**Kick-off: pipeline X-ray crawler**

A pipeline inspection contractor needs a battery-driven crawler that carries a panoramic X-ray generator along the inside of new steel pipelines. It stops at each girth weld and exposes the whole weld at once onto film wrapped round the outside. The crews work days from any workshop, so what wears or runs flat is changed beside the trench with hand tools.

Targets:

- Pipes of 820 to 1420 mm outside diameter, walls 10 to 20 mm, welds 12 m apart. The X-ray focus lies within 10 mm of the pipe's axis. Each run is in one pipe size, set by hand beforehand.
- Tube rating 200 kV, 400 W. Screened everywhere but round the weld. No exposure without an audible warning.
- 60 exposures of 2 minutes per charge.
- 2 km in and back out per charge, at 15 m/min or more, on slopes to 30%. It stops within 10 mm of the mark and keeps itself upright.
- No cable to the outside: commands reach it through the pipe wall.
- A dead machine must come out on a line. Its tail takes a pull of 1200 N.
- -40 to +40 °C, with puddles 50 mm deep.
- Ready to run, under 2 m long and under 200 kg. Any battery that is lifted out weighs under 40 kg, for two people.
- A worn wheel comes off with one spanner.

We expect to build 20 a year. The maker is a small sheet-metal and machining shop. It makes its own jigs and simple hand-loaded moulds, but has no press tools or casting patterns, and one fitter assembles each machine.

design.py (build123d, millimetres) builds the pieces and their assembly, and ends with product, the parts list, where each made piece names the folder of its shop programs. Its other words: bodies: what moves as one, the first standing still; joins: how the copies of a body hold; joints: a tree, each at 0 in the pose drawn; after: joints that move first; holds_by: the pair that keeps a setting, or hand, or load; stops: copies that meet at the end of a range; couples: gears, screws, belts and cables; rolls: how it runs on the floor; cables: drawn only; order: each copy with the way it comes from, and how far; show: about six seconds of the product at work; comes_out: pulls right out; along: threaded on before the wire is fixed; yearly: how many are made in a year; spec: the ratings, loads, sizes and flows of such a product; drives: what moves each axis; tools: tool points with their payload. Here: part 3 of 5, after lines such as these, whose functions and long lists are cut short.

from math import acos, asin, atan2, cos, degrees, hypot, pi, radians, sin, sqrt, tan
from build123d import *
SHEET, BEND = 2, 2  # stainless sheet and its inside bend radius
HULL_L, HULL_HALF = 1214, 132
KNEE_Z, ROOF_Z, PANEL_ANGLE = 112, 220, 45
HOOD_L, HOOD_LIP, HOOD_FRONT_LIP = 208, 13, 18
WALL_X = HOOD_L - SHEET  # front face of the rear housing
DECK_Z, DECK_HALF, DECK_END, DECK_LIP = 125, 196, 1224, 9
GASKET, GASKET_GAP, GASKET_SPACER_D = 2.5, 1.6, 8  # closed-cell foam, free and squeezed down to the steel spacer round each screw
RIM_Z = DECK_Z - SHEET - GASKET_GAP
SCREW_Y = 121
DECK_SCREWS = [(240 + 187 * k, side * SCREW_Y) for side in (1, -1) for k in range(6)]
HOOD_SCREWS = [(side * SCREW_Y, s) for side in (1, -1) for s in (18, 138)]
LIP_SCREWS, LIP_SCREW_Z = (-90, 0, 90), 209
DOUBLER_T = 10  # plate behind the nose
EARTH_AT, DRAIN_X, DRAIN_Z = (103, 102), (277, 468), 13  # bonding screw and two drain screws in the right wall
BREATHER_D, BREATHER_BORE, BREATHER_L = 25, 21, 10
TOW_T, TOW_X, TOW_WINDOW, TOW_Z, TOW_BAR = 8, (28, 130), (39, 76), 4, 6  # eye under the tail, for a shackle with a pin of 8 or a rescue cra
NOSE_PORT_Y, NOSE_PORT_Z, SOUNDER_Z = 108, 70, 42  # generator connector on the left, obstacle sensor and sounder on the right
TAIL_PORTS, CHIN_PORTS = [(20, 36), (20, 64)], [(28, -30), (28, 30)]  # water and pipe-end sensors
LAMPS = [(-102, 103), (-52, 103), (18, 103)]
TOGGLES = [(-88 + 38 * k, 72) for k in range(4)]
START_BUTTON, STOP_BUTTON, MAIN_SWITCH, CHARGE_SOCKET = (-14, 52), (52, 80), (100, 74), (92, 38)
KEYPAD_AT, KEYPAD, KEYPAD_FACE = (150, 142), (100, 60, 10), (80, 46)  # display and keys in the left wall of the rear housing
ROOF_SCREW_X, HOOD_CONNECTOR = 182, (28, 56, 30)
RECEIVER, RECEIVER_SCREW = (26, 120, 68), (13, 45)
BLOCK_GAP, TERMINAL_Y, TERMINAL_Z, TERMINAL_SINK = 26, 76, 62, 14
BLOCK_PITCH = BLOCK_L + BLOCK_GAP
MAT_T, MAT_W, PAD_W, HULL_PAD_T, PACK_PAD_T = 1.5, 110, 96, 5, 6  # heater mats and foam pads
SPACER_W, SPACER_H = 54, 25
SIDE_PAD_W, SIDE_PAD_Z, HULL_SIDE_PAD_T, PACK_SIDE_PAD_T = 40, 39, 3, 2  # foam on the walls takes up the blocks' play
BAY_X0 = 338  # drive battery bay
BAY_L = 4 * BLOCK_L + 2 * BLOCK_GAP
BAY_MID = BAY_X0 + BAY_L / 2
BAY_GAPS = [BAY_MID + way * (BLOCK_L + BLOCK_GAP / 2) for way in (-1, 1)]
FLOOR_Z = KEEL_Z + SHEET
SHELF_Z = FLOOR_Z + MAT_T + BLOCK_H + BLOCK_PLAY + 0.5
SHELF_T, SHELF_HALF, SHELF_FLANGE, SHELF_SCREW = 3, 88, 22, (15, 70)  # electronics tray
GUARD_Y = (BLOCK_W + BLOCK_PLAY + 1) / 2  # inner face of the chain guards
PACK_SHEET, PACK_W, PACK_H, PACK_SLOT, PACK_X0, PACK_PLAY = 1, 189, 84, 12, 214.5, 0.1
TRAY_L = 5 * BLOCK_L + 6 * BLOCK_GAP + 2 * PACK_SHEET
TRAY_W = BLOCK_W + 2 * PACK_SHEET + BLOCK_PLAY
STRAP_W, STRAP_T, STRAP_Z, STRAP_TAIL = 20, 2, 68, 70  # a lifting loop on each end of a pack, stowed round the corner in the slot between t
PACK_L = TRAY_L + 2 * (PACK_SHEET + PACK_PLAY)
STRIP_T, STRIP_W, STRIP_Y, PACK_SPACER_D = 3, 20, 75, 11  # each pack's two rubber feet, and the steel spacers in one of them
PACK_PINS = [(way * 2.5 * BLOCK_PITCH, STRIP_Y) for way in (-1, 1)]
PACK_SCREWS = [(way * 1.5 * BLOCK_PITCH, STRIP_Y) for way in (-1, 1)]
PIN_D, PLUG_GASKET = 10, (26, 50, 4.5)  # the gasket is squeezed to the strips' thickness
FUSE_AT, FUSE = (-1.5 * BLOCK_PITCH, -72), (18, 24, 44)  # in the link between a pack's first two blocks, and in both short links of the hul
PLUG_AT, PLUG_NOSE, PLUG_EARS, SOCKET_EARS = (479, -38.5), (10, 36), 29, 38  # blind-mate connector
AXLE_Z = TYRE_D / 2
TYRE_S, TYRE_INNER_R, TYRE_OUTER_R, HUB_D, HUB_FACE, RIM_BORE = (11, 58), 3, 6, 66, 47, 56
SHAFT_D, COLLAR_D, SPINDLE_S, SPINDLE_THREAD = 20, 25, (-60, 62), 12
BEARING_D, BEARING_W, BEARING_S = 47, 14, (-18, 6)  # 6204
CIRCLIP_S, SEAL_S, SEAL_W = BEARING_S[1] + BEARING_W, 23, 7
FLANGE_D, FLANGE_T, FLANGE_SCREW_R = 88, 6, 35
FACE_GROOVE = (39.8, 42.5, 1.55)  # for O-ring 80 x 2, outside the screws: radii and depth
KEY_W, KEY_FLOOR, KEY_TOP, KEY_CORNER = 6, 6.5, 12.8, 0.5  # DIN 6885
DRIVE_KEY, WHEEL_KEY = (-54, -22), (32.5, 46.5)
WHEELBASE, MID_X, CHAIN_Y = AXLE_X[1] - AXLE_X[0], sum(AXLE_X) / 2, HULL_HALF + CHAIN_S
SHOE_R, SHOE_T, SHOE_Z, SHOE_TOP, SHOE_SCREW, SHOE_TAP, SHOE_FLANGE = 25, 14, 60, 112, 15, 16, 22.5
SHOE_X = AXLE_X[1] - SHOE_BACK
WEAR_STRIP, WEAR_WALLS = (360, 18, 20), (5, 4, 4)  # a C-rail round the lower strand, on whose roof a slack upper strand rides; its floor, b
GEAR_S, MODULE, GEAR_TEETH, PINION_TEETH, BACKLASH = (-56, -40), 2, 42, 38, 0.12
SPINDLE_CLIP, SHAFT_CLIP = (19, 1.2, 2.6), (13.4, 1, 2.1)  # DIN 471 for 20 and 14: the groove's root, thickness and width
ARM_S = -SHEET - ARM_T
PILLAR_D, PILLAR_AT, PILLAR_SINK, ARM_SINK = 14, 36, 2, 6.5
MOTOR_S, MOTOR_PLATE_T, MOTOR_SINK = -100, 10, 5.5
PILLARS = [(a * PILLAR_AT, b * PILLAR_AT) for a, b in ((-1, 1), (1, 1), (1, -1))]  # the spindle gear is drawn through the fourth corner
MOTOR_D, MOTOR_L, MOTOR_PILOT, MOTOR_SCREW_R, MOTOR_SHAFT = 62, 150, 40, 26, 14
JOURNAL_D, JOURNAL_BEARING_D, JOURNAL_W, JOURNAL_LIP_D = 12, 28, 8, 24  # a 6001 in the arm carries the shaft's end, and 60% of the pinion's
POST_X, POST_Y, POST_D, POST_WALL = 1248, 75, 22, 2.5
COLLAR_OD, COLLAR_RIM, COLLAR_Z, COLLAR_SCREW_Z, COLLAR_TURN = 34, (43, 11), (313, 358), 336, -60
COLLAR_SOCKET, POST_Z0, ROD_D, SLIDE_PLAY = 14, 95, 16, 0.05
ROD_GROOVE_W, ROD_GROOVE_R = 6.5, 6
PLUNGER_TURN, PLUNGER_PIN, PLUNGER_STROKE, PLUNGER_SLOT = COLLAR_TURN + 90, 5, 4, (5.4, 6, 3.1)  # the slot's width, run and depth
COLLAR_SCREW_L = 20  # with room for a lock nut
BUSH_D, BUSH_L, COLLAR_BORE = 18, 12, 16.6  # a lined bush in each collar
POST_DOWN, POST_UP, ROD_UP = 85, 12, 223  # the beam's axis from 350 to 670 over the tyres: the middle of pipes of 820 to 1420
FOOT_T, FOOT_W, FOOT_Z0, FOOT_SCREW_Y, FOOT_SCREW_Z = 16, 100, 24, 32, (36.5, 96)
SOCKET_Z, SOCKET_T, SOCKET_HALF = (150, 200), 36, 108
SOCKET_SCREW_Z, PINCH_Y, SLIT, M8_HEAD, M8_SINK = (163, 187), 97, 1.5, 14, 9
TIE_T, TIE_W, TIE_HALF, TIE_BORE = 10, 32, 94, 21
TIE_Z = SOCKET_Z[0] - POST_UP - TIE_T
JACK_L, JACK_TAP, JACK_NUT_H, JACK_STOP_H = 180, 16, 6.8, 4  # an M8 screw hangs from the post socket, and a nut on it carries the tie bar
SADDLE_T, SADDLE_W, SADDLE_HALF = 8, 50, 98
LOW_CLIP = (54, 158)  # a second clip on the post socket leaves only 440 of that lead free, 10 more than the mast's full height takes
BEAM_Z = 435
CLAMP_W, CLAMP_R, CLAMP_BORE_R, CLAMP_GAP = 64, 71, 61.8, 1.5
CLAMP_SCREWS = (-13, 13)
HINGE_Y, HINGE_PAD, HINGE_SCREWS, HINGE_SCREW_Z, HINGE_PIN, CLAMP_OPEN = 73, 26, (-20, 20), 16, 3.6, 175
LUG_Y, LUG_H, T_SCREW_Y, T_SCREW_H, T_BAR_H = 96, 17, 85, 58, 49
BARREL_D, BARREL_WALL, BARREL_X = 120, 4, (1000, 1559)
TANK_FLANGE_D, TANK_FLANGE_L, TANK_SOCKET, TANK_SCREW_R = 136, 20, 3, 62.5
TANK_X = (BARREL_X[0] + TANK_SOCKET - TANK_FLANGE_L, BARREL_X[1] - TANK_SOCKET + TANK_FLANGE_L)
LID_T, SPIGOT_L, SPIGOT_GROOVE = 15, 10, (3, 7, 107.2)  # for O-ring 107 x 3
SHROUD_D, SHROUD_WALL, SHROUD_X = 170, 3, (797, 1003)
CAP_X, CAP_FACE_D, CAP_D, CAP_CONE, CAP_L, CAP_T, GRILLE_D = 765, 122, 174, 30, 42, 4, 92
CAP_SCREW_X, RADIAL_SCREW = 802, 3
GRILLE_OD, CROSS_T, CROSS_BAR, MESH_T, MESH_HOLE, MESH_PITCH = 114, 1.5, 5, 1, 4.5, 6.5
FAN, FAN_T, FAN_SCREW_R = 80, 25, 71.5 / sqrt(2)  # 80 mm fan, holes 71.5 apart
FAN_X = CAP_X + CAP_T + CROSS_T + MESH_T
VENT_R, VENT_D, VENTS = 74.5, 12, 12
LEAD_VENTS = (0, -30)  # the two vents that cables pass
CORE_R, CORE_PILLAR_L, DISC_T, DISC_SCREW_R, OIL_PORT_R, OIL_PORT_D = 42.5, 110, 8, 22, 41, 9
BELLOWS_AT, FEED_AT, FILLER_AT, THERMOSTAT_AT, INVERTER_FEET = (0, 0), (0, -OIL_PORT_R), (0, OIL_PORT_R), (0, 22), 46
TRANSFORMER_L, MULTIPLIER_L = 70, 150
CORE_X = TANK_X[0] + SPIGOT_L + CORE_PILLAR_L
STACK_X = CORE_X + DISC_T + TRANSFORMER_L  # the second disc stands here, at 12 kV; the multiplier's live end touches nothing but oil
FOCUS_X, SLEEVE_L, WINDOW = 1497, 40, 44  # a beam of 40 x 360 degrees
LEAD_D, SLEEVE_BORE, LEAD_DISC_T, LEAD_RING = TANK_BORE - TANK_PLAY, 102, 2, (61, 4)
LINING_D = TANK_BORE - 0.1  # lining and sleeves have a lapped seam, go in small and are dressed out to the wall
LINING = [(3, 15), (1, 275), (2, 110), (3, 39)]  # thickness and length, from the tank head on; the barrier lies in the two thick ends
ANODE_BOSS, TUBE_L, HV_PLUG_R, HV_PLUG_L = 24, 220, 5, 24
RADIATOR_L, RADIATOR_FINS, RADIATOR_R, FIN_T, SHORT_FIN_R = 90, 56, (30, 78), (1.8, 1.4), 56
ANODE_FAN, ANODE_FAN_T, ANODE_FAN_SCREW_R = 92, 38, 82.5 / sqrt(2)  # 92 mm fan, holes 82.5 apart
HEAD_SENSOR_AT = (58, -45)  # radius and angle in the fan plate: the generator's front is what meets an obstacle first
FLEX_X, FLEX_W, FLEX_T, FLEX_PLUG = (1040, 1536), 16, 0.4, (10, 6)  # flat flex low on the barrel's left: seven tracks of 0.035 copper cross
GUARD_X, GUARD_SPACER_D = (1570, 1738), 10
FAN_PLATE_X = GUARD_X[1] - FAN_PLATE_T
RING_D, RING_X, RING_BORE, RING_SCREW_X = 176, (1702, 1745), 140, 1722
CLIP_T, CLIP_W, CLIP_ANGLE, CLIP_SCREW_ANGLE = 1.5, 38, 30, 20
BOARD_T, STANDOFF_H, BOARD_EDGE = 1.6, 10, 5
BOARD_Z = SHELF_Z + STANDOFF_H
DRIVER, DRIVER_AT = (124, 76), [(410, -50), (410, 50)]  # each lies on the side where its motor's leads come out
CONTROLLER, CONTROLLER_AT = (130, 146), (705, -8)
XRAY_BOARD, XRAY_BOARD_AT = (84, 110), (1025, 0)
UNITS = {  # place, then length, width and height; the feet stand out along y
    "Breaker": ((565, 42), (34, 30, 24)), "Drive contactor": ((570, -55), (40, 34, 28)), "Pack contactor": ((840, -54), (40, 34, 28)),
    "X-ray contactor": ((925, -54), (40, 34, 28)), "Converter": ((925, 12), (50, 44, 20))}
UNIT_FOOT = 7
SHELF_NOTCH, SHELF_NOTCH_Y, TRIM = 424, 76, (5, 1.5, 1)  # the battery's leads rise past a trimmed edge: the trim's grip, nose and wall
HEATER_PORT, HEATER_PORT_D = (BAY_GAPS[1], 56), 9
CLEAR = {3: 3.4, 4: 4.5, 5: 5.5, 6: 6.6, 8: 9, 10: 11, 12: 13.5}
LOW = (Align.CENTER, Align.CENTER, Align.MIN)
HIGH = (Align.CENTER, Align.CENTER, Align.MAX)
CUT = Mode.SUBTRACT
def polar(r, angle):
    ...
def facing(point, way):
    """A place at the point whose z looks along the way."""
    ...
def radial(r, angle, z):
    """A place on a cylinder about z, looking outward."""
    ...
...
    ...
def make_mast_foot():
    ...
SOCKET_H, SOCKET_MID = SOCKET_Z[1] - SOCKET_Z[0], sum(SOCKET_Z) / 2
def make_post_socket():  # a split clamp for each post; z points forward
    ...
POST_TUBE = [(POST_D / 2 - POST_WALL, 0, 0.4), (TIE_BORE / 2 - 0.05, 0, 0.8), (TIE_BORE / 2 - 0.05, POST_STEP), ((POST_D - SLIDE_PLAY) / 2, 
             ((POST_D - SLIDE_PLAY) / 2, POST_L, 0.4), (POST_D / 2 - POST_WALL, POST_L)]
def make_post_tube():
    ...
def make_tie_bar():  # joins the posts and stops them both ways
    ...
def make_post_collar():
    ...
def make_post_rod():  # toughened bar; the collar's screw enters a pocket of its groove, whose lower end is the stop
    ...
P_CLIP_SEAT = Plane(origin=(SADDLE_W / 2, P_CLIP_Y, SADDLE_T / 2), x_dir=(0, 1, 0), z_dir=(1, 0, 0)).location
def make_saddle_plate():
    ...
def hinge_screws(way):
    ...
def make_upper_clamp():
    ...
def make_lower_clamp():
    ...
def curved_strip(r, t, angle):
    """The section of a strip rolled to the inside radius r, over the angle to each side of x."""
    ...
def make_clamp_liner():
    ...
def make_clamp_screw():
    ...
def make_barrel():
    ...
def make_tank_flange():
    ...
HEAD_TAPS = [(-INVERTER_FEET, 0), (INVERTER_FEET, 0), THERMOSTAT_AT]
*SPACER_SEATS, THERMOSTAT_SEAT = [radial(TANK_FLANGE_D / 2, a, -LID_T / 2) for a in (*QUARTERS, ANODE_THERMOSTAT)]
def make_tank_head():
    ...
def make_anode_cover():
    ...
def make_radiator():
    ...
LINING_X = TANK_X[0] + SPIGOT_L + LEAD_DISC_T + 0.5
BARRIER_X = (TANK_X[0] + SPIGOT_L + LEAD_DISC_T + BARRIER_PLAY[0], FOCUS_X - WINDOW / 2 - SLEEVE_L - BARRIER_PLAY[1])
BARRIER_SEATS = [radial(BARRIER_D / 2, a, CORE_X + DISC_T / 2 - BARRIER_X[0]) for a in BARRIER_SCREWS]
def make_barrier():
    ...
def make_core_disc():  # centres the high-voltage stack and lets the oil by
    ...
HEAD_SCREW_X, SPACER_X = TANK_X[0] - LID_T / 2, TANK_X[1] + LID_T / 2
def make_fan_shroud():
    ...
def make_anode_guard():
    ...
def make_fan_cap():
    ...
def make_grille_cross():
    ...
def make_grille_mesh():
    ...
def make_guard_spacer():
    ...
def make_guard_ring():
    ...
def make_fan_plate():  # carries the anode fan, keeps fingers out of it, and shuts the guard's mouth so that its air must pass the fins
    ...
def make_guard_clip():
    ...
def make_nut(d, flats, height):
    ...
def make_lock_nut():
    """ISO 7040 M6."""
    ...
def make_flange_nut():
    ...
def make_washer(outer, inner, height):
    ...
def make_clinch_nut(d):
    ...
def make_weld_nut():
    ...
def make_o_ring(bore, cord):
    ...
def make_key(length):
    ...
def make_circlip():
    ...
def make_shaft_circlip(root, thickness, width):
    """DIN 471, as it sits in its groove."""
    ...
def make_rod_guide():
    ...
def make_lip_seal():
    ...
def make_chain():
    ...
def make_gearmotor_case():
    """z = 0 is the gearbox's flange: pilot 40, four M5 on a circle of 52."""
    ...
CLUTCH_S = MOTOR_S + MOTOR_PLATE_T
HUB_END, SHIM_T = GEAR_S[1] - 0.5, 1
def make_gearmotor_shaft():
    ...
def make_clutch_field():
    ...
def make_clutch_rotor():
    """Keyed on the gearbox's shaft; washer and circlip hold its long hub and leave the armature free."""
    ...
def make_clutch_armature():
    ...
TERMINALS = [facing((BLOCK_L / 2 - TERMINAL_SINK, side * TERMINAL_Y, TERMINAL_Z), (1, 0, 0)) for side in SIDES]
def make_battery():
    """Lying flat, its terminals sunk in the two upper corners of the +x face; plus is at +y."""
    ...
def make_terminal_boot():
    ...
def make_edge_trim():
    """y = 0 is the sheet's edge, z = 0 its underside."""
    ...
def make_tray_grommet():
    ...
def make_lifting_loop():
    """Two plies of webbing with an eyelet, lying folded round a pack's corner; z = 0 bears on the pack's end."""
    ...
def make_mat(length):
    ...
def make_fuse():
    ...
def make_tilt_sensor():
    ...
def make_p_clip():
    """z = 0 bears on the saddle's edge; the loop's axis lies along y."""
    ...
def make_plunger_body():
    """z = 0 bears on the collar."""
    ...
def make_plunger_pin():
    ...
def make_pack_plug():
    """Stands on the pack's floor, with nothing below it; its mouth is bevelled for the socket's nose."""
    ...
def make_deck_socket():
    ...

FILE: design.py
def make_unit(name):
    """A cased unit with two feet and a raised face."""
    length, width, height = UNITS[name][1]
    with BuildPart() as unit:
        Box(length, width, height - 1.5, align=LOW)
        fillet(unit.edges().filter_by(Axis.Z), 3)
        with BuildSketch():
            SlotCenterToCenter(width + 2 * UNIT_FOOT, 12, rotation=90)
            with Locations(*[(0, side * (width / 2 + UNIT_FOOT)) for side in SIDES]):
                Circle(CLEAR[3] / 2, mode=CUT)
        extrude(amount=3)
        Cylinder(width / 4, height, align=LOW)
    return unit.part


def make_keypad():
    """z = 0 bears on the inside of the wall."""
    with BuildPart() as keypad:
        with BuildSketch():
            RectangleRounded(*KEYPAD[:2], 4)
        extrude(amount=-KEYPAD[2])
        with BuildSketch():
            RectangleRounded(*KEYPAD_FACE, 3)
        extrude(amount=SHEET)
        with Locations((0, 12, SHEET)):
            Box(66, 14, 1, mode=CUT)
        with Locations((0, -9, SHEET)), GridLocations(17, 11, 4, 2):
            Box(13, 8, 1)
        with Locations(*corner_holes(KEYPAD)):
            drilled(3, 8, 0)
    return keypad.part


def make_receiver():
    """z = 0 bears under the bulkhead's flange."""
    with BuildPart() as receiver:
        with Locations((5, 0, 0)):
            Box(*RECEIVER, align=HIGH)
        fillet(receiver.edges().filter_by(Axis.X), 6)
        with Locations(*[(0, side * RECEIVER_SCREW[1]) for side in SIDES]):
            drilled(4, 9)
    return receiver.part


def make_hood_connector():
    """The socket under the roof, and below it the mated plug; the cables enter both from the rear."""
    length, width, height = HOOD_CONNECTOR
    with BuildPart() as connector:
        Box(length, width, height, align=HIGH)
        with Locations((0, 0, -height / 2)):
            Box(length + 2, width + 2, 4)
        fillet(connector.edges().filter_by(Axis.Z), 2)
        drilled(4, 10)
    return connector.part


def make_breather():
    """A threaded tube behind a louvred head, whose slats slope outward and down."""
    bore, r = BREATHER_BORE / 2, BREATHER_D / 2
    with BuildPart() as breather:
        revolve(section([(bore, -BREATHER_L), (r, -BREATHER_L, 0.6), (r, 0), (16, 0), (16, 6, 1), (bore, 6)]), Axis.Z)
        with Locations((0, 0, 3)), GridLocations(1, 6, 1, 3):
            Box(BREATHER_BORE + 1, 0.8, 5, rotation=(35, 0, 0))
    return breather.part


SENSOR_L, SHORT_SENSOR_L, CONNECTOR_L = 40, 26, (22, 38)  # the short ones end before the chain guard's front


def make_sensor(dome, length=SENSOR_L):
    """An M12 x 1 barrel under a hexagon head, which lies outside the hull."""
    with BuildPart() as sensor:
        revolve(section([(0, -length), (6, -length, 0.6), (6, 3), (5, 3), (5, 4), (5 - dome, 4.5 + dome), (0, 4.5 + dome)]), Axis.Z)
        hexagon(17, 0, 3)
    return sensor.part


def make_nose_connector():
    """Socket and mated plug; the socket's M16 x 1.5 barrel points to -z."""
    return make_turned([(0, -CONNECTOR_L[0]), (8, -CONNECTOR_L[0], 0.6), (8, 0), (11, 0), (11, 3), (9, 3), (9, 7), (11.5, 7, 0.6), (11.5, 20, 0.6), (9, 20), (9, 32), (6, CONNECTOR_L[1]), (0, CONNECTOR_L[1])])


LAMP_BACK, SWITCH_BACK, STOP_BACK, MAIN_BACK, CHARGE_BACK = 18, 15, 24, 26, 20  # how far each stands behind the panel


def make_lamp():
    return make_turned([(0, -LAMP_BACK), (4, -LAMP_BACK, 0.5), (4, 0), (5.5, 0), (5.5, 1.5), (3.5, 3), (2.5, 3), (2, 4.5), (0, 5)])


def make_toggle():
    """z = 0 bears on the back of the panel."""
    with BuildPart() as switch:
        revolve(section([(0, 0), (3, 0), (3, 7, 0.4), (1.35, 7), (1.65, 15.4), (1, 16.5), (0, 16.8)]), Axis.Z)
        Box(13, 8, SWITCH_BACK - 5, align=HIGH)
        Box(10, 0.8, SWITCH_BACK, align=HIGH)
    return switch.part


def make_start_button():
    with BuildPart() as switch:
        revolve(section([(0, 5 - SWITCH_BACK), (4.75, 5 - SWITCH_BACK), (4.75, 0), (3, 0), (3, 5.5, 0.4), (2, 5.5), (2, 10), (0, 10)]), Axis.Z)
        Box(6, 0.6, SWITCH_BACK, align=HIGH)
    return switch.part


def make_stop_button():
    return make_turned([(0, -STOP_BACK), (6, -STOP_BACK, 0.5), (6, 0), (8, 0), (8, 3), (5, 3), (5, 6), (8, 6), (8, 10, 1.5), (0, 11)])


def make_main_switch():
    with BuildPart() as switch:
        revolve(section([(0, -MAIN_BACK), (9.5, -MAIN_BACK, 0.5), (9.5, 0), (15, 0), (15, 6, 1.5), (0, 6)]), Axis.Z)
        with BuildSketch(Plane.XY.offset(6)):
            SlotOverall(34, 13, rotation=90)
        extrude(amount=15, taper=5)
    return switch.part


def make_charge_socket():
    """Under its screw cap."""
    with BuildPart() as socket:
        revolve(section([(0, -CHARGE_BACK), (10, -CHARGE_BACK, 0.6), (10, 0), (19, 0), (19, 2.5, 0.6), (14, 2.5), (14, 5), (16, 5, 0.5), (16, 16, 1.5), (4, 16), (4, 18, 0.6), (0, 18)]), Axis.Z)
        with Locations((0, 0, 5)), PolarLocations(16.6, 16):
            Cylinder(1.4, 12, align=LOW, mode=CUT)
    return socket.part


def make_hinge_leaf(way):
    """A leaf of the butt hinge on z = 0, its pin along x: the lower one (-1) with three knuckles and the pin, the upper one with two."""
    length, edge = CLAMP_W - 4, (Align.CENTER, Align.MIN if way > 0 else Align.MAX, Align.MIN)
    with BuildPart() as leaf:
        with Locations((0, way * 4, 0)):
            Box(length, HINGE_PAD - 5, 2, align=edge)
        with GridLocations(0.4 * length, 1, 2 if way > 0 else 3, 1):
            Box(length / 5 - 0.2, 4, 2, align=edge)
            with Locations((0, 0, HINGE_PIN)):
                Cylinder(3.5, length / 5 - 0.2, rotation=(0, 90, 0))
        with Locations((0, 0, HINGE_PIN)):
            Cylinder(1.55 if way > 0 else 1.5, length - 0.2, rotation=(0, 90, 0), mode=CUT if way > 0 else Mode.ADD)
        with Locations(*[(x, way * HINGE_SCREW_Z) for x in HINGE_SCREWS]):
            Hole(CLEAR[4] / 2)
    return leaf.part


def make_fan_frame(size, depth, screws):
    """The air leaves past the struts, at z = depth."""
    with BuildPart() as frame:
        with BuildSketch():
            RectangleRounded(size, size, 4, rotation=45)
            Circle(size / 2 - 2, mode=CUT)
            with Locations(*screws):
                Circle(CLEAR[4] / 2, mode=CUT)
        extrude(amount=depth)
        with Locations((0, 0, depth)):
            Cylinder(16, 3, align=HIGH)
            Cylinder(11, depth - 5, align=HIGH)
            Box(size - 2, 4, 3, align=HIGH)
            Box(4, size - 2, 3, align=HIGH)
    return frame.part


def make_fan_rotor(size, depth):
    with BuildPart() as rotor:
        with Locations((0, 0, depth / 2 - 1)), PolarLocations(size / 4 + 5, 7):
            Box(size / 2 - 18, 20, 1.2, rotation=(45, 0, 0))
        revolve(section([(0, 2), (16, 2, 1), (16, depth - 4), (0, depth - 4)]), Axis.Z)
        with Locations((0, 0, 4.9)):
            Cylinder(11.1, depth, align=LOW, mode=CUT)
    return rotor.part


INVERTER_Z = (30, 140)


def make_inverter():
    """A finned case on two legs; z = 0 bears on the tank head."""
    with BuildPart() as inverter:
        with Locations((0, 0, INVERTER_Z[0])):
            Box(2 * INVERTER_FEET - 14, 56, INVERTER_Z[1] - INVERTER_Z[0], align=LOW)
            with GridLocations(9, 1, 9, 1):
                Box(2, 96, INVERTER_Z[1] - INVERTER_Z[0], align=LOW)
        for side in SIDES:
            with Locations((side * (INVERTER_FEET - 8.5), 0, 0)):
                Box(3, 30, INVERTER_Z[0], align=LOW)
            with Locations((side * (INVERTER_FEET - 2), 0, 0)):
                Box(16, 30, 3, align=LOW)
        with Locations((-INVERTER_FEET, 0), (INVERTER_FEET, 0)):
            Hole(CLEAR[4] / 2)
    return inverter.part


def make_fitting(d, length, flats, height):
    """A threaded fitting under a hexagon head."""
    with BuildPart() as fitting:
        revolve(section([(0, -length), (d / 2, -length, 0.5), (d / 2, 0), (0, 0)]), Axis.Z)
        hexagon(flats, 0, height)
    return fitting.part


def make_grommet():
    return make_turned([(4.25, -LID_T), (VENT_D / 2 + 0.2, -LID_T, 0.6), (VENT_D / 2 + 0.2, 0), (7.3, 0), (7.3, 2, 0.6), (4.25, 2)])


def make_anode_flex():
    """It lies on the barrel about x, with a keyed socket on each end."""
    length, half = FLEX_X[1] - FLEX_X[0], degrees(FLEX_W / BARREL_D)
    with BuildPart() as flex:
        extrude(curved_strip(BARREL_D / 2, FLEX_T, half), length, dir=(0, 0, 1))
        for z in (0, length - FLEX_PLUG[0]):
            extrude(Pos(0, 0, z) * curved_strip(BARREL_D / 2, FLEX_PLUG[1], half), FLEX_PLUG[0], dir=(0, 0, 1))
    return flex.part


CORE_TAP = 14


def make_core_pillar():
    with BuildPart() as pillar:
        revolve(section([(0, -7), (2.5, -7, 0.5), (2.5, 0), (0, 0)]), Axis.Z)
        hexagon(8, 0, CORE_PILLAR_L)
        with Locations((0, 0, CORE_PILLAR_L)):
            drilled(5, CORE_TAP)
    return pillar.part


def make_bellows():
    """Open to the air through its stud. 101 long at -40 C and 15 at +100: 303 ml, and the oil swells by 295. The tank is cut off at 80."""
    folds = [p for k in range(10) for p in ((37.5, 9 + 5 * k), (29.5, 11.5 + 5 * k))]
    inside = [(r - 1, z) for r, z in folds[::-1]]
    return make_turned([(2, -14), (6, -14, 0.6), (6, 0), (10, 0), (10, 4), (29.5, 4), (29.5, 6.5), *folds, (29.5, 59), (0, 59), (0, 58), (28.5, 58), *inside, (28.5, 6), (2, 6)])


def make_lead_lining():
    """Rolled from 1 mm sheet, with more turns where the rays strike it more squarely."""
    inside, z = [], 0
    for thickness, length in LINING:
        inside += [(LINING_D / 2 - thickness, z), (LINING_D / 2 - thickness, z + length)]
        z += length
    return make_turned([(LINING_D / 2, 0), (LINING_D / 2, z), *inside[::-1]])


def make_lead_disc():
    with BuildPart() as disc:
        with BuildSketch():
            Circle(LEAD_D / 2)
            for d, points in ((21, [BELLOWS_AT]), (13, [FEED_AT, FILLER_AT]), (10, CORE_PILLARS)):
                with Locations(*points):
                    Circle(d / 2, mode=CUT)
        extrude(amount=LEAD_DISC_T)
    return disc.part


STUD_END = TRANSFORMER_L + DISC_T + 12

def make_transformer():
    with BuildPart() as transformer:
        revolve(section([(0, 0), (36, 0, 2), (36, TRANSFORMER_L, 2), (5, TRANSFORMER_L), (5, STUD_END, 0.6), (0, STUD_END)]), Axis.Z)
        with Locations(*[Pos(*p) * FLIP for p in DISC_SCREWS]):
            drilled(5, CORE_TAP)
    return transformer.part


def make_multiplier():
    """Potted, its live parts within a radius of 22. The funnel in its end leads the tube's plug into a sprung, concentric socket for cathode and filament."""
    stages = [p for k in range(8) for p in ((30, 10 + 17 * k), (36, 10 + 17 * k, 2), (36, 22 + 17 * k, 2), (30, 22 + 17 * k))]
    socket = [(2 * HV_PLUG_R, MULTIPLIER_L), (HV_PLUG_R, MULTIPLIER_L - HV_PLUG_R), (HV_PLUG_R, MULTIPLIER_L - 20), (0, MULTIPLIER_L - 20)]
    return make_turned([(0, 15), (5, 15), (5, 0), (30, 0), *stages, (30, MULTIPLIER_L, 4), *socket])


ANODE_X = TANK_X[1] - SPIGOT_L
BOSS_END = SPIGOT_L + LID_T - 0.5


def make_xray_tube():
    """z = 0 is the anode's foot; the window ring lies round the focus, and the cathode ends in a concentric plug."""
    focus, r = FOCUS_X - ANODE_X, ANODE_BOSS / 2 - 0.03
    sheds = [p for k in range(6) for p in ((31, focus - 26 - 18 * k), (36, focus - 30 - 18 * k), (36, focus - 35 - 18 * k), (31, focus - 39 - 18 * k))]
    return make_turned([
        (0, BOSS_END - 24), (6, BOSS_END - 24), (6, BOSS_END), (r, BOSS_END, 0.6), (r, 12.4), (10, 12.4), (10, 9), (r, 9), (r, 0), (30, 0), (30, -12), (22, -12), (22, focus + 15),
        (28, focus + 15), (28, focus - 15), (31, focus - 15), *sheds, (31, 16 - TUBE_L), (20, 16 - TUBE_L), (20, -TUBE_L, 5),
        (HV_PLUG_R, -TUBE_L), (HV_PLUG_R, -TUBE_L - HV_PLUG_L, 1.5), (0, -TUBE_L - HV_PLUG_L)])


# ================================================================ where each copy stands
def at(frames, *points, z=0, turn=Location()):
    """The points (x, y) at the height z, in each of the frames."""
    return [frame * Pos(*p, z) * turn for frame in frames for p in points or [(0, 0)]]


WORLD, ON_PANEL, FORWARD, BACK = [Location()], [PANEL.location], (1, 0, 0), (-1, 0, 0)
NOSE = Plane.YZ.offset(HULL_L).location
HEAD, COVER = station(TANK_X[0]), station(TANK_X[1]) * Rot(0, 180, 0)
POSTS = [(POST_X, side * POST_Y) for side in SIDES]
BLOCK_Z, PACK_BLOCK_Z = FLOOR_Z + MAT_T, PACK_SHEET + MAT_T
HULL_BLOCKS = [Pos(x + way * BLOCK_PITCH / 2, 0, BLOCK_Z) * Rot(0, 0, 90 + 90 * way) for x in BAY_GAPS for way in (-1, 1)]
PACK_BLOCKS = [pack * Pos((k - 2) * BLOCK_PITCH, 0, PACK_BLOCK_Z) * Rot(0, 0, 180 * k) for pack in PACKS for k in range(5)]
SENSOR_PORTS = at([TAIL.location], *TAIL_PORTS) + at([CHIN.location], *CHIN_PORTS) + [NOSE * Pos(-NOSE_PORT_Y, z) for z in (NOSE_PORT_Z, SOUNDER_Z)]
UPRIGHT = Plane.XZ.location
SHOES = [Pos(SHOE_X, side * CHAIN_Y + SHOE_T / 2, SHOE_Z) * UPRIGHT for side in SIDES]
SADDLE, HINGE = Pos(POST_X, 0, COLLAR_Z[1]), Pos(POST_X, -HINGE_Y, BEAM_Z) * UPRIGHT
ANODE_FAN_SEAT = station(FAN_PLATE_X) * FLIP
SHELF_TOP = SHELF_Z + SHELF_T
RAIL_X = [BAY_MID + way * (WEAR_STRIP[0] + 1) / 2 for way in (1, -1)]
P_CLIPS = [SADDLE * P_CLIP_SEAT, NOSE * Pos(*LOW_CLIP, FOOT_T + SOCKET_T)]
PLUNGERS = at(WORLD, *POSTS, turn=radial(COLLAR_OD / 2, PLUNGER_TURN, COLLAR_SCREW_Z))

PLACES = {
    "Left side": WORLD, "Right side": WORLD, "Floor": WORLD, "Housing wall": WORLD, "Hood": WORLD, "Deck": WORLD,
    "Bulkhead": [Pos(BAY_X0, 0, 0) * Rot(0, 0, 180), Pos(BAY_X0 + BAY_L, 0, 0)],
    "Chain guard": WORLD, "Right chain guard": WORLD, "Tow eye": [Pos(0, TOW_T / 2, 0) * UPRIGHT],
    "Wear strip": [Plane(origin=(x - side * WEAR_STRIP[0] / 2, side * (GUARD_Y + SHEET), FLOOR_Z), x_dir=(0, side, 0), z_dir=(side, 0, 0)).location for side in SIDES for x in RAIL_X],
    "Nose doubler": at([NOSE], z=-SHEET - DOUBLER_T),
    "Hood gasket": [PANEL.location * Pos(-side * SCREW_Y, 0, -SHEET - GASKET_GAP / 2) * Rot(0, 90 + 90 * side, 0) * Pos(0, 0, -GASKET / 2) for side in SIDES],
    "Roof gasket": at(WORLD, z=ROOF_Z - SHEET - GASKET),
    "Gasket spacer": at(WORLD, *DECK_SCREWS, z=RIM_Z) + [facing(on_slope(s, SHEET + GASKET_GAP, y), OFF_SLOPE) for y, s in HOOD_SCREWS],
    "Earth screw": [on_side(-1, EARTH_AT)], "Earth nut": [on_side(-1, EARTH_AT, SHEET) * FLIP],
    "Drain screw": DRAINS, "Drain nut": at(DRAINS, z=-SHEET, turn=FLIP),
    "Breather": BREATHER_SEATS, "Breather nut": at(BREATHER_SEATS, z=-SHEET, turn=FLIP),
    "Deck gasket": at(WORLD, z=RIM_Z - (GASKET - GASKET_GAP) / 2),
    "Deck nut": at(WORLD, *DECK_SCREWS, z=RIM_Z - SHEET, turn=FLIP),
    "Deck screw": at(WORLD, *DECK_SCREWS, z=DECK_Z),
    "Hood nut": [facing(on_slope(s, 2 * SHEET + GASKET_GAP, y), -OFF_SLOPE) for y, s in HOOD_SCREWS] + [facing((WALL_X - SHEET, y, LIP_SCREW_Z), BACK) for y in LIP_SCREWS],
    "Hood screw": [facing(on_slope(s, 0, y), OFF_SLOPE) for y, s in HOOD_SCREWS] + [facing((HOOD_L, y, LIP_SCREW_Z), FORWARD) for y in LIP_SCREWS],
    "Lamp": at(ON_PANEL, *LAMPS), "Lamp nut": at(ON_PANEL, *LAMPS, z=-SHEET, turn=FLIP),
    "Toggle switch": at(ON_PANEL, *TOGGLES, z=-SHEET), "Start button": at(ON_PANEL, START_BUTTON, z=-SHEET), "Bush nut": at(ON_PANEL, *TOGGLES, START_BUTTON),
    "Stop button": at(ON_PANEL, STOP_BUTTON),
    "Main switch": at(ON_PANEL, MAIN_SWITCH), "Stop button nut": at(ON_PANEL, STOP_BUTTON, z=-SHEET, turn=FLIP), "Switch nut": at(ON_PANEL, MAIN_SWITCH, z=-SHEET, turn=FLIP),
    "Charge socket": at(ON_PANEL, CHARGE_SOCKET), "Charge socket nut": at(ON_PANEL, CHARGE_SOCKET, z=-SHEET, turn=FLIP),
    "Hood connector": [Pos(ROOF_SCREW_X, 0, ROOF_Z - SHEET)], "Roof screw": [Pos(ROOF_SCREW_X, 0, ROOF_Z)],
    "Receiver": at(WORLD, RECEIVER_AT, z=SHELF_Z - SHEET), "Receiver screw": at(WORLD, *RECEIVER_SCREWS, z=SHELF_Z),
    "Keypad": [KEYPAD_WALL], "Keypad screw": at([KEYPAD_WALL], *corner_holes(KEYPAD), z=SHEET),
    "Water sensor": SENSOR_PORTS[0:4:2], "Pipe-end sensor": SENSOR_PORTS[1:4:2], "Obstacle sensor": SENSOR_PORTS[4:5], "Sounder": SENSOR_PORTS[5:],
    "Sensor nut": at(SENSOR_PORTS[:4], z=-SHEET, turn=FLIP) + at(SENSOR_PORTS[4:], z=-SHEET - DOUBLER_T, turn=FLIP),
    "Nose connector": at([NOSE], (NOSE_PORT_Y, NOSE_PORT_Z)), "Connector nut": at([NOSE], (NOSE_PORT_Y, NOSE_PORT_Z), z=-SHEET - DOUBLER_T, turn=FLIP),
    # axles: rear left, rear right, front left, front right
    "Bearing housing": FLANGES, "Housing O-ring": at(FLANGES, z=FACE_GROOVE[2] / 2), "Housing screw": at(FLANGES, *FLANGE_SCREWS, z=FLANGE_T),
    "Bearing outer": [p for axle in AXLES for s in BEARING_S for p in at([axle], z=s)], "Bearing inner": [p for axle in AXLES for s in BEARING_S for p in at([axle], z=s)],
    "Inner spacer": AXLES, "Outer spacer": AXLES, "Circlip": at(AXLES, z=CIRCLIP_S), "Lip seal": at(AXLES, z=SEAL_S),
    "Spindle": AXLES, "Drive key": at(AXLES, (KEY_FLOOR, 0), z=sum(DRIVE_KEY) / 2), "Wheel key": at(AXLES, (KEY_FLOOR, 0), z=sum(WHEEL_KEY) / 2),
    "Sprocket": AXLES, "Spindle gear": AXLES[:2], "Spindle sleeve": AXLES[2:], "Doubler ring": FLANGES[2:],
    "Spindle circlip": at(AXLES, z=GEAR_S[0] - SPINDLE_CLIP[1]),
    "Half-axle": AXLES, "Wheel hub": AXLES, "Tyre": AXLES, "Wheel screw": at(AXLES, *WHEEL_SCREWS, z=HUB_FACE),
    "Wheel nut": at(AXLES, z=HUB_FACE),
    # drives: left, right
    "Motor arm": at(ARMS, z=ARM_S), "Motor pillar": at(MOTORS, *PILLARS, z=CLUTCH_S - PILLAR_SINK), "Arm screw": at(MOTORS, *PILLARS, z=-SHEET - ARM_SINK),
    "Motor plate": at(MOTORS, z=MOTOR_S), "Plate screw": at(MOTORS, *PILLARS, z=MOTOR_S, turn=FLIP),
    "Gearmotor case": CASES, "Gearmotor shaft": OUTPUTS, "Motor screw": at(MOTORS, *MOTOR_SCREWS, z=CLUTCH_S - MOTOR_SINK),
    "Clutch field": MOTORS, "Clutch screw": at(MOTORS, *CLUTCH_SCREWS, z=CLUTCH_S + 3), "Clutch rotor": OUTPUTS, "Clutch armature": OUTPUTS,
    "Pinion": OUTPUTS, "Pinion screw": at(OUTPUTS, *PINION_SCREWS, z=GEAR_S[1]), "Shaft washer": at(OUTPUTS, z=HUB_END), "Shaft circlip": at(OUTPUTS, z=HUB_END + SHIM_T),
    "Pinion bearing outer": at(MOTORS, z=ARM_S), "Pinion bearing inner": at(OUTPUTS, z=ARM_S),
    "Chain": [Pos(MID_X, side * CHAIN_Y, AXLE_Z) * UPRIGHT for side in SIDES],
    "Chain shoe": SHOES, "Shoe screw": [shoe * seat * Pos(0, 0, SHEET) for shoe in SHOES for seat in SHOE_SCREWS],
    # batteries: the hull's, then the left and the right pack's
    "Battery": HULL_BLOCKS + PACK_BLOCKS,
    "Battery spacer": at(WORLD, *[(x, 0) for x in BAY_GAPS], z=BLOCK_Z) + at(PACKS, *[((k - 2.5) * BLOCK_PITCH, SPACER_W / 2 + 1) for k in range(6)], z=PACK_BLOCK_Z),
    "Hull fuse": at(WORLD, *[(x, FUSE_AT[1]) for x in BAY_GAPS], z=FLOOR_Z), "Terminal boot": [block * post for block in HULL_BLOCKS for post in TERMINALS],
    "Hull heater": [Pos(BAY_MID, 0, FLOOR_Z)], "Hull pad": [Pos(BAY_MID, 0, SHELF_Z - HULL_PAD_T)],
    "Hull side pad": [Pos(BAY_MID, side * GUARD_Y, FLOOR_Z + SIDE_PAD_Z) * Rot(90 * side, 0, 0) for side in SIDES],
    "Pack side pad": [pack * Pos(0, side * (TRAY_W / 2 - PACK_SHEET), SIDE_PAD_Z) * Rot(90 * side, 0, 0) for pack in PACKS for side in SIDES],
    "Pack tray": PACKS, "Pack cover": PACKS, "Pack heater": at(PACKS, z=PACK_SHEET), "Pack pad": at(PACKS, z=PACK_H - PACK_SHEET - PACK_PAD_T),
    "Cover nut": [pack * p * Pos(0, 0, -PACK_SHEET) * FLIP for pack in PACKS for p in cover_screws(TRAY_L)],
    "Cover screw": [pack * p for pack in PACKS for p in cover_screws(PACK_L)],
    "Lifting loop": [pack * p for pack in PACKS for p in strap_screws(PACK_L)], "Loop screw": [pack * p * Pos(0, 0, STRAP_T) for pack in PACKS for p in strap_screws(PACK_L)],
    "Loop nut": [pack * p * Pos(0, 0, -PACK_SHEET) * FLIP for pack in PACKS for p in strap_screws(TRAY_L)],
    "Pack strip": at(PACKS, (0, STRIP_Y), (0, -STRIP_Y - 8), z=-STRIP_T),
    "Pack spacer": at(PACKS, *PACK_SCREWS, z=-STRIP_T), "Plug gasket": at(PACKS, PLUG_AT, z=-(STRIP_T + PLUG_GASKET[2]) / 2), "Pack fuse": at(PACKS, FUSE_AT, z=PACK_SHEET),
    "Pack pin": at(PACKS, *PACK_PINS, z=-STRIP_T), "Pin nut": at(PACKS, *PACK_PINS, z=-STRIP_T - SHEET, turn=FLIP),
    "Pack nut": at(PACKS, *PACK_SCREWS, z=PACK_SHEET), "Pack screw": at(PACKS, *PACK_SCREWS, z=-STRIP_T - SHEET, turn=FLIP),
    "Pack plug": at(PACKS, PLUG_AT, z=PACK_SHEET), "Plug screw": at(PACKS, *ears(PLUG_EARS), turn=FLIP),
    "Deck socket": at(PACKS, PLUG_AT, z=-STRIP_T - SHEET), "Deck socket screw": at(PACKS, *ears(SOCKET_EARS), z=-STRIP_T),
    # electrics
    "Electronics tray": at(WORLD, z=SHELF_Z), "Tray nut": at(WORLD, *SHELF_SCREWS, z=SHELF_Z - SHEET, turn=FLIP), "Tray screw": at(WORLD, *SHELF_SCREWS, z=SHELF_TOP),
    "Edge trim": [Pos(BAY_MID, SHELF_NOTCH_Y, SHELF_Z)], "Tray grommet": at(WORLD, HEATER_PORT, z=SHELF_Z),
    "Standoff": at(WORLD, *BOARD_SCREWS, z=SHELF_Z), "Board screw": at(WORLD, *BOARD_SCREWS, z=BOARD_Z + BOARD_T),
    "Driver board": at(WORLD, *DRIVER_AT, z=BOARD_Z), "Controller board": at(WORLD, CONTROLLER_AT, z=BOARD_Z), "Tilt sensor": at(WORLD, CONTROLLER_AT, z=BOARD_Z + BOARD_T), "X-ray board": at(WORLD, XRAY_BOARD_AT, z=BOARD_Z),
    **{name: at(WORLD, place, z=SHELF_TOP) for name, (place, size) in UNITS.items()},
    "Unit screw": at(WORLD, *UNIT_SCREWS, z=SHELF_TOP + 3),
    # mast
    "Mast foot": [NOSE], "Stop screw": at([NOSE], *FOOT_SCREWS[:2], z=FOOT_T), "Foot screw": at([NOSE], *FOOT_SCREWS[2:], z=FOOT_T - M8_SINK),
    "Post socket": at([NOSE], (0, SOCKET_MID), z=FOOT_T), "Socket screw": at([NOSE], *SOCKET_SCREWS, z=FOOT_T + SOCKET_T - M8_SINK),
    "Pinch screw": at([NOSE], *[(side * PINCH_Y, SOCKET_MID) for side in SIDES], z=FOOT_T + SOCKET_T - M8_SINK),
    "Post tube": at(WORLD, *POSTS, z=POST_Z0), "Post collar": at(WORLD, *POSTS, z=COLLAR_Z[0], turn=Rot(0, 0, COLLAR_TURN)),
    "Post rod": at(WORLD, *POSTS, z=POST_Z0, turn=Rot(0, 0, COLLAR_TURN)), "Rod guide": at(WORLD, *POSTS, z=POST_Z0), "Collar bush": at(WORLD, *POSTS, z=COLLAR_Z[1] - BUSH_L),
    "Jack screw": [Pos(POST_X, 0, SOCKET_Z[1])], "Jack nut": [Pos(POST_X, 0, TIE_Z - JACK_NUT_H)], "Jack stop nut": [Pos(POST_X, 0, TIE_Z - POST_DOWN - JACK_NUT_H - JACK_STOP_H)],
    "Tie bar": [Pos(POST_X, 0, TIE_Z)], "Tie screw": [facing((POST_X, side * (POST_Y + POST_TUBE[1][0] + 8), TIE_Z + TIE_T / 2), (0, side, 0)) for side in SIDES],
    "Collar screw": at(WORLD, *POSTS, turn=radial(ROD_GROOVE_R + COLLAR_SCREW_L, COLLAR_TURN, COLLAR_SCREW_Z)), "Collar nut": at(WORLD, *POSTS, turn=radial(COLLAR_OD / 2, COLLAR_TURN, COLLAR_SCREW_Z)),
    "Collar plug": PLUNGERS[:1], "Plunger body": PLUNGERS[1:], "Plunger pin": PLUNGERS[1:],
    "Saddle plate": [SADDLE], "Rod screw": at(WORLD, POSTS[1], z=COLLAR_Z[1] + SADDLE_T), "Floating screw": at(WORLD, POSTS[0], z=COLLAR_Z[1] + SADDLE_T),
    "P-clip": P_CLIPS, "P-clip screw": at(P_CLIPS, z=2.5),
    "Lower clamp": [CLAMP], "Upper clamp": [CLAMP], "Clamp liner": [CLAMP * Rot(0, 0, a) for a in (-90, 90)],
    "Saddle screw": at(WORLD, *[(POST_X + x, 0) for x in CLAMP_SCREWS], z=BEAM_Z - CLAMP_BORE_R),
    "Lower hinge leaf": [HINGE], "Upper hinge leaf": [HINGE], "Hinge screw": [CLAMP * p * Pos(0, 0, 2) for way in (-1, 1) for p in hinge_screws(way)],
    "Clamp screw": [Pos(POST_X, T_SCREW_Y, BEAM_Z + LUG_H)], "Tommy bar": [facing((POST_X - 14, T_SCREW_Y, BEAM_Z + LUG_H + T_BAR_H), FORWARD)],
    # generator
    "Barrel": [station(BARREL_X[0])], "Tank flange": [HEAD * Rot(0, 180, 0), station(TANK_X[1])],
    "Tank head": [HEAD], "Anode cover": [COVER], "Tank O-ring": at([HEAD, COVER], z=sum(SPIGOT_GROOVE[:2]) / 2),
    "Tank screw": at([HEAD, COVER], *TANK_SCREWS, z=-LID_T, turn=FLIP),
    "Bellows": at([HEAD], BELLOWS_AT, z=SPIGOT_L), "Feedthrough": at([HEAD], FEED_AT, z=-LID_T, turn=FLIP), "Oil plug": at([HEAD], FILLER_AT, z=-LID_T, turn=FLIP),
    "Thermostat": [*at([HEAD], THERMOSTAT_AT, z=-LID_T, turn=FLIP), COVER * THERMOSTAT_SEAT], "Grommet": at([HEAD], *[polar(VENT_R, a) for a in LEAD_VENTS], z=-LID_T, turn=FLIP),
    "Inverter": at([HEAD], z=-LID_T, turn=FLIP), "Inverter screw": at([HEAD], *HEAD_TAPS[:2], z=-LID_T - 3, turn=FLIP),
    "Core pillar": at([HEAD], *CORE_PILLARS, z=SPIGOT_L), "Core disc": [station(CORE_X), station(STACK_X)], "Barrier": [station(BARRIER_X[0])],
    "Barrier screw": [station(BARRIER_X[0]) * seat for seat in BARRIER_SEATS],
    "Core screw": at([station(CORE_X)], *DISC_SCREWS, turn=FLIP) + at([station(CORE_X)], *CORE_PILLARS, z=DISC_T),
    "Transformer": [station(CORE_X + DISC_T)], "Multiplier": [station(STACK_X + DISC_T)],
    "X-ray tube": [station(ANODE_X)], "Anode O-ring": [station(ANODE_X + 10.7)],
    "Lead sleeve": [station(FOCUS_X - WINDOW / 2 - SLEEVE_L), station(FOCUS_X + WINDOW / 2)],
    "Lead lining": [station(LINING_X)], "Lead disc": at([HEAD], z=SPIGOT_L), "Lead ring": at([COVER], z=SPIGOT_L),
    "Radiator": [station(TANK_X[1] + LID_T)], "Anode bolt": [station(TANK_X[1] + LID_T + RADIATOR_L)],
    "Anode guard": [station(GUARD_X[0])], "Guard spacer": [station(SPACER_X) * radial(TANK_FLANGE_D / 2, a, 0) for a in QUARTERS],
    "Guard screw": [station(SPACER_X) * radial(SHROUD_D / 2, a, 0) for a in QUARTERS],
    "Guard ring": [station(RING_X[0])], "Guard clip": [station(RING_SCREW_X) * Rot(0, 0, a) for a in (0, 180)],
    "Clip screw": [station(RING_SCREW_X) * radial(RING_D / 2 + CLIP_T, a, 0) for a in CLIP_SCREWS],
    "Fan shroud": [station(SHROUD_X[0])], "Shroud screw": [station(HEAD_SCREW_X) * radial(SHROUD_D / 2, a, 0) for a in DIAGONALS],
    "Fan cap": [station(CAP_X)], "Cap screw": [station(CAP_SCREW_X) * radial(CAP_D / 2, a, 0) for a in QUARTERS],
    "Grille cross": [station(CAP_X + CAP_T)], "Grille mesh": [station(CAP_X + CAP_T + CROSS_T)],
    "Fan frame": [station(FAN_X)], "Fan rotor": [station(FAN_X)],
    "Fan screw": at([station(CAP_X)], *FAN_SCREWS, turn=FLIP), "Fan nut": at([station(FAN_X + FAN_T)], *FAN_SCREWS),
    "Fan plate": [station(FAN_PLATE_X)], "Fan plate screw": at([station(FAN_PLATE_X)], *FAN_PLATE_SCREWS, turn=FLIP),
    "Head sensor": at([station(GUARD_X[1])], polar(*HEAD_SENSOR_AT)), "Head sensor nut": at([station(FAN_PLATE_X)], polar(*HEAD_SENSOR_AT), turn=FLIP),
    "Anode flex": [station(FLEX_X[0]) * Rot(0, 0, LEAD_VENTS[1])],
    "Anode fan frame": [ANODE_FAN_SEAT], "Anode fan rotor": [ANODE_FAN_SEAT],
    "Anode fan screw": at([station(GUARD_X[1])], *ANODE_FAN_SCREWS), "Anode fan nut": at([ANODE_FAN_SEAT], *ANODE_FAN_SCREWS, z=ANODE_FAN_T),
}


def placed(name, piece):
    return [place * piece for place in PLACES[name]]


SCREWS = {
    "Deck screw": ("ISO7380", 4, 8), "Hood screw": ("ISO7380", 4, 8), "Receiver screw": ("ISO7380", 4, 8), "Housing screw": ("ISO7380", 6, 20),
    "Roof screw": ("ISO7380", 4, 10), "Wheel screw": ("ISO4762", 5, 16), "Arm screw": ("ISO4762", 6, 16), "Plate screw": ("ISO4762", 6, 20),
    "Motor screw": ("ISO4762", 5, 12), "Clutch screw": ("ISO4762", 4, 10), "Pinion screw": ("ISO4762", 5, 25),
    "Shoe screw": ("ISO7380", 6, 16), "Cover screw": ("ISO7380", 4, 6), "Pack screw": ("ISO4762", 6, 12), "Plug screw": ("ISO7380", 3, 6),
    "Deck socket screw": ("ISO7380", 3, 8), "Tray screw": ("ISO4762", 4, 8), "Board screw": ("ISO7380", 3, 6), "Unit screw": ("ISO4762", 3, 6),
    "Stop screw": ("ISO4762", 8, 30), "Foot screw": ("ISO4762", 8, 20), "Socket screw": ("ISO4762", 8, 40), "Pinch screw": ("ISO4762", 8, 25),
    "Tie screw": ("ISO4026", 5, 8), "Collar screw": ("ISO4762", 6, COLLAR_SCREW_L), "Rod screw": ("ISO10642", 8, 20), "Saddle screw": ("ISO10642", 6, 16),
    "Hinge screw": ("ISO7380", 4, 8), "Tank screw": ("ISO4762", 5, 25), "Inverter screw": ("ISO4762", 4, 10), "Core screw": ("ISO4762", 5, 20),
    "Anode bolt": ("ISO4762", 12, 110), "Guard screw": ("ISO10642", 3, 10), "Clip screw": ("ISO7380", 3, 8), "Shroud screw": ("ISO10642", 3, 10),
    "Cap screw": ("ISO7380", 3, 6), "Fan screw": ("ISO7380", 4, 35), "Keypad screw": ("ISO7380", 3, 8),
    "Earth screw": ("ISO7380", 4, 6), "P-clip screw": ("ISO7380", 4, 8), "Drain screw": ("ISO7380", 4, 6), "Floating screw": ("ISO7380", 8, 20),
    "Fan plate screw": ("ISO7380", 3, 8), "Anode fan screw": ("ISO7380", 4, 45), "Loop screw": ("ISO7380", 5, 8), "Collar plug": ("ISO4026", 8, 8), "Barrier screw": ("ISO10642", 3, 10),
}
SELF_SEALING = ["Deck screw", "Hood screw", "Roof screw", "Housing screw", "Deck socket screw", "Keypad screw", "Earth screw", "Drain screw"]  # an O-ring under the head
LOCKED = [  # a patch of adhesive on the thread, DIN 267-27, which also seals it; on the wheel screws one of polyamide, DIN 267-28, which locks again
    "Housing screw", "Wheel screw", "Arm screw", "Plate screw", "Motor screw", "Clutch screw", "Pinion screw", "Receiver screw", "Stop screw", "Foot screw",
    "Socket screw", "Tie screw", "Rod screw", "Saddle screw", "Hinge screw", "Inverter screw", "Guard screw", "Fan screw", "Unit screw", "Floating screw", "Collar plug", "Anode fan screw", "Loop screw"]

if __name__ == "__main__":
    assembly = Compound(children=[
        *placed("Left side", make_left_side()),  # Left side
        *placed("Right side", make_right_side()),  # Right side
        *placed("Floor", make_floor()),  # Floor
        *placed("Housing wall", make_housing_wall()),  # Housing wall
        *placed("Bulkhead", make_bulkhead()),  # Bulkhead
        *placed("Chain guard", make_chain_guard()),  # Chain guard
        *placed("Right chain guard", make_right_chain_guard()),  # Right chain guard
        *placed("Nose doubler", make_nose_doubler()),  # Nose doubler
        *placed("Tow eye", make_tow_eye()),  # Tow eye
        *placed("Hood", make_hood()),  # Hood
        *placed("Hood gasket", make_hood_gasket()),  # Hood gasket
        *placed("Roof gasket", make_roof_gasket()),  # Roof gasket
        *placed("Plug gasket", make_plug_gasket()),  # Plug gasket
        *placed("Deck", make_deck()),  # Deck
        *placed("Deck gasket", make_deck_gasket()),  # Deck gasket
        *placed("Bearing housing", make_bearing_housing()),  # Bearing housing
        *placed("Inner spacer", make_inner_spacer()),  # Inner spacer
        *placed("Outer spacer", make_outer_spacer()),  # Outer spacer
        *placed("Spindle", make_spindle()),  # Spindle
        *placed("Sprocket", make_sprocket()),  # Sprocket
        *placed("Spindle gear", make_spindle_gear()),  # Spindle gear
        *placed("Spindle sleeve", make_spindle_sleeve()),  # Spindle sleeve
        *placed("Doubler ring", make_doubler_ring()),  # Doubler ring
        *placed("Half-axle", make_half_axle()),  # Half-axle
        *placed("Wheel hub", make_wheel_hub()),  # Wheel hub
        *placed("Tyre", make_tyre()),  # Tyre
        *placed("Motor arm", make_motor_arm()),  # Motor arm
        *placed("Motor pillar", make_motor_pillar()),  # Motor pillar
        *placed("Motor plate", make_motor_plate()),  # Motor plate
        *placed("Pinion", make_pinion()),  # Pinion
        *placed("Chain shoe", make_chain_shoe()),  # Chain shoe
        *placed("Wear strip", make_wear_strip()),  # Wear strip
        *placed("Battery spacer", make_battery_spacer()),  # Battery spacer
        *placed("Hull pad", make_hull_pad()),  # Hull pad
        *placed("Hull side pad", make_hull_side_pad()),  # Hull side pad

        *placed("Pack side pad", make_pack_side_pad()),  # Pack side pad
        *placed("Pack tray", make_pack_tray()),  # Pack tray
        *placed("Pack cover", make_pack_cover()),  # Pack cover
        *placed("Pack pad", make_pack_pad()),  # Pack pad
        *placed("Pack strip", make_pack_strip()),  # Pack strip
        *placed("Pack pin", make_pack_pin()),  # Pack pin
        *placed("Electronics tray", make_electronics_tray()),  # Electronics tray
        *placed("Driver board", make_driver_board()),  # Driver board
        *placed("Controller board", make_controller_board()),  # Controller board
        *placed("X-ray board", make_xray_board()),  # X-ray board
        *placed("Mast foot", make_mast_foot()),  # Mast foot
        *placed("Post socket", make_post_socket()),  # Post socket
        *placed("Post tube", make_post_tube()),  # Post tube
        *placed("Post collar", make_post_collar()),  # Post collar
        *placed("Post rod", make_post_rod()),  # Post rod
        *placed("Tie bar", make_tie_bar()),  # Tie bar
        *placed("Saddle plate", make_saddle_plate()),  # Saddle plate
        *placed("Lower clamp", make_lower_clamp()),  # Lower clamp
        *placed("Upper clamp", make_upper_clamp()),  # Upper clamp
        *placed("Clamp liner", make_clamp_liner()),  # Clamp liner
        *placed("Clamp screw", make_clamp_screw()),  # Clamp screw
        *placed("Barrel", make_barrel()),  # Barrel
        *placed("Tank flange", make_tank_flange()),  # Tank flange
        *placed("Tank head", make_tank_head()),  # Tank head
        *placed("Anode cover", make_anode_cover()),  # Anode cover
        *placed("Barrier", make_barrier()),  # Barrier
        *placed("Core disc", make_core_disc()),  # Core disc
        *placed("Radiator", make_radiator()),  # Radiator
        *placed("Anode guard", make_anode_guard()),  # Anode guard
        *placed("Guard spacer", make_guard_spacer()),  # Guard spacer
        *placed("Guard ring", make_guard_ring()),  # Guard ring
        *placed("Guard clip", make_guard_clip()),  # Guard clip
        *placed("Fan plate", make_fan_plate()),  # Fan plate
        *placed("Fan shroud", make_fan_shroud()),  # Fan shroud
        *placed("Fan cap", make_fan_cap()),  # Fan cap
        *placed("Grille cross", make_grille_cross()),  # Grille cross
        *placed("Grille mesh", make_grille_mesh()),  # Grille mesh
        *placed("Deck nut", make_clinch_nut(4)),  # Deck nut
        *placed("Hood nut", make_clinch_nut(4)),  # Hood nut
        *placed("Cover nut", make_clinch_nut(4)),  # Cover nut
        *placed("Tray nut", make_clinch_nut(4)),  # Tray nut
        *placed("Pack nut", make_weld_nut()),  # Pack nut
        *placed("Loop nut", make_clinch_nut(5)),  # Loop nut
        *placed("Lifting loop", make_lifting_loop()),  # Lifting loop
        *placed("Lamp", make_lamp()),  # Lamp
        *placed("Lamp nut", make_nut(8, 13, 4)),  # Lamp nut
        *placed("Toggle switch", make_toggle()),  # Toggle switch
        *placed("Start button", make_start_button()),  # Start button
        *placed("Bush nut", make_nut(6, 9, 2)),  # Bush nut
        *placed("Stop button", make_stop_button()),  # Stop button
        *placed("Main switch", make_main_switch()),  # Main switch
        *placed("Stop button nut", make_nut(12, 18, 6)),  # Stop button nut
        *placed("Switch nut", make_nut(19, 22, 3)),  # Switch nut
        *placed("Earth nut", make_clinch_nut(4)),  # Earth nut
        *placed("Drain nut", make_clinch_nut(4)),  # Drain nut
        *placed("Breather", make_breather()),  # Breather
        *placed("Breather nut", make_nut(BREATHER_D, 30, 4)),  # Breather nut
        *placed("Gasket spacer", make_washer(GASKET_SPACER_D, 4.3, GASKET_GAP)),  # Gasket spacer
        *placed("Pack spacer", make_washer(PACK_SPACER_D, 6.4, STRIP_T)),  # Pack spacer
        *placed("Pack fuse", make_fuse()),  # Pack fuse
        *placed("Hull fuse", make_fuse()),  # Hull fuse
        *placed("Terminal boot", make_terminal_boot()),  # Terminal boot
        *placed("Edge trim", make_edge_trim()),  # Edge trim
        *placed("Tray grommet", make_tray_grommet()),  # Tray grommet
        *placed("P-clip", make_p_clip()),  # P-clip
        *placed("Collar nut", make_nut(6, 10, 3)),  # Collar nut
        *placed("Jack screw", make_fitting(8, JACK_L, 13, 5.3)),  # Jack screw
        *placed("Jack nut", make_nut(8, 13, JACK_NUT_H)),  # Jack nut
        *placed("Jack stop nut", make_nut(8, 13, JACK_STOP_H)),  # Jack stop nut
        *placed("Plunger body", make_plunger_body()),  # Plunger body
        *placed("Plunger pin", make_plunger_pin()),  # Plunger pin
        *placed("Charge socket", make_charge_socket()),  # Charge socket
        *placed("Charge socket nut", make_nut(20, 24, 4)),  # Charge socket nut
        *placed("Receiver", make_receiver()),  # Receiver
        *placed("Hood connector", make_hood_connector()),  # Hood connector
        *placed("Water sensor", make_sensor(3)),  # Water sensor
        *placed("Pipe-end sensor", make_sensor(0.5)),  # Pipe-end sensor
        *placed("Obstacle sensor", make_sensor(1, SHORT_SENSOR_L)),  # Obstacle sensor
        *placed("Head sensor", make_sensor(1, SHORT_SENSOR_L)),  # Head sensor
        *placed("Head sensor nut", make_nut(12, 18, 6)),  # Head sensor nut
        *placed("Sensor nut", make_nut(12, 18, 6)),  # Sensor nut
        *placed("Nose connector", make_nose_connector()),  # Nose connector
        *placed("Connector nut", make_nut(16, 24, 8)),  # Connector nut
        *placed("Housing O-ring", make_o_ring(80, 2)),  # Housing O-ring
        *placed("Bearing outer", make_washer(BEARING_D, 29.2, BEARING_W)),  # Bearing outer
        *placed("Bearing inner", make_washer(28.6, SHAFT_D, BEARING_W)),  # Bearing inner
        *placed("Circlip", make_circlip()),  # Circlip
        *placed("Spindle circlip", make_shaft_circlip(*SPINDLE_CLIP)),  # Spindle circlip
        *placed("Shaft circlip", make_shaft_circlip(*SHAFT_CLIP)),  # Shaft circlip
        *placed("Pinion bearing outer", make_washer(JOURNAL_BEARING_D, 17.6, JOURNAL_W)),  # Pinion bearing outer
        *placed("Pinion bearing inner", make_washer(17.1, JOURNAL_D, JOURNAL_W)),  # Pinion bearing inner
        *placed("Collar bush", make_washer(BUSH_D, ROD_D, BUSH_L)),  # Collar bush
        *placed("Rod guide", make_rod_guide()),  # Rod guide
        *placed("Lip seal", make_lip_seal()),  # Lip seal
        *placed("Drive key", make_key(DRIVE_KEY[1] - DRIVE_KEY[0])),  # Drive key
        *placed("Wheel key", make_key(WHEEL_KEY[1] - WHEEL_KEY[0])),  # Wheel key
        *placed("Wheel nut", make_flange_nut()),  # Wheel nut
        *placed("Gearmotor case", make_gearmotor_case()),  # Gearmotor case
        *placed("Gearmotor shaft", make_gearmotor_shaft()),  # Gearmotor shaft
        *placed("Clutch field", make_clutch_field()),  # Clutch field
        *placed("Clutch rotor", make_clutch_rotor()),  # Clutch rotor
        *placed("Clutch armature", make_clutch_armature()),  # Clutch armature
        *placed("Shaft washer", make_washer(20, MOTOR_SHAFT, SHIM_T)),  # Shaft washer
        *placed("Chain", make_chain()),  # Chain
        *placed("Battery", make_battery()),  # Battery
        *placed("Hull heater", make_mat(BAY_L - 4)),  # Hull heater
        *placed("Pack heater", make_mat(5 * BLOCK_PITCH - BLOCK_GAP)),  # Pack heater
        *placed("Pin nut", make_lock_nut()),  # Pin nut
        *placed("Pack plug", make_pack_plug()),  # Pack plug
        *placed("Deck socket", make_deck_socket()),  # Deck socket
        *placed("Standoff", make_washer(4.2, 3, STANDOFF_H)),  # Standoff
        *placed("Breaker", make_unit("Breaker")),  # Breaker
        *placed("Drive contactor", make_unit("Drive contactor")),  # Drive contactor
        *placed("Pack contactor", make_unit("Pack contactor")),  # Pack contactor
        *placed("X-ray contactor", make_unit("X-ray contactor")),  # X-ray contactor
        *placed("Converter", make_unit("Converter")),  # Converter
        *placed("Keypad", make_keypad()),  # Keypad
        *placed("Tilt sensor", make_tilt_sensor()),  # Tilt sensor
        *placed("Sounder", make_sensor(2, SHORT_SENSOR_L)),  # Sounder
        *placed("Grommet", make_grommet()),  # Grommet
        *placed("Anode flex", make_anode_flex()),  # Anode flex
        *placed("Lower hinge leaf", make_hinge_leaf(-1)),  # Lower hinge leaf
        *placed("Upper hinge leaf", make_hinge_leaf(1)),  # Upper hinge leaf
        *placed("Tommy bar", make_turned([(0, 0), (4, 0, 0.8), (4, 50, 0.8), (0, 50)])),  # Tommy bar
        *placed("Tank O-ring", make_o_ring(107, 3)),  # Tank O-ring
        *placed("Bellows", make_bellows()),  # Bellows
        *placed("Feedthrough", make_fitting(12, 28, 17, 8)),  # Feedthrough
        *placed("Oil plug", make_fitting(10, 10, 14, 6)),  # Oil plug
        *placed("Thermostat", make_fitting(4, 6, 14, 10)),  # Thermostat
        *placed("Inverter", make_inverter()),  # Inverter
        *placed("Core pillar", make_core_pillar()),  # Core pillar
        *placed("Transformer", make_transformer()),  # Transformer
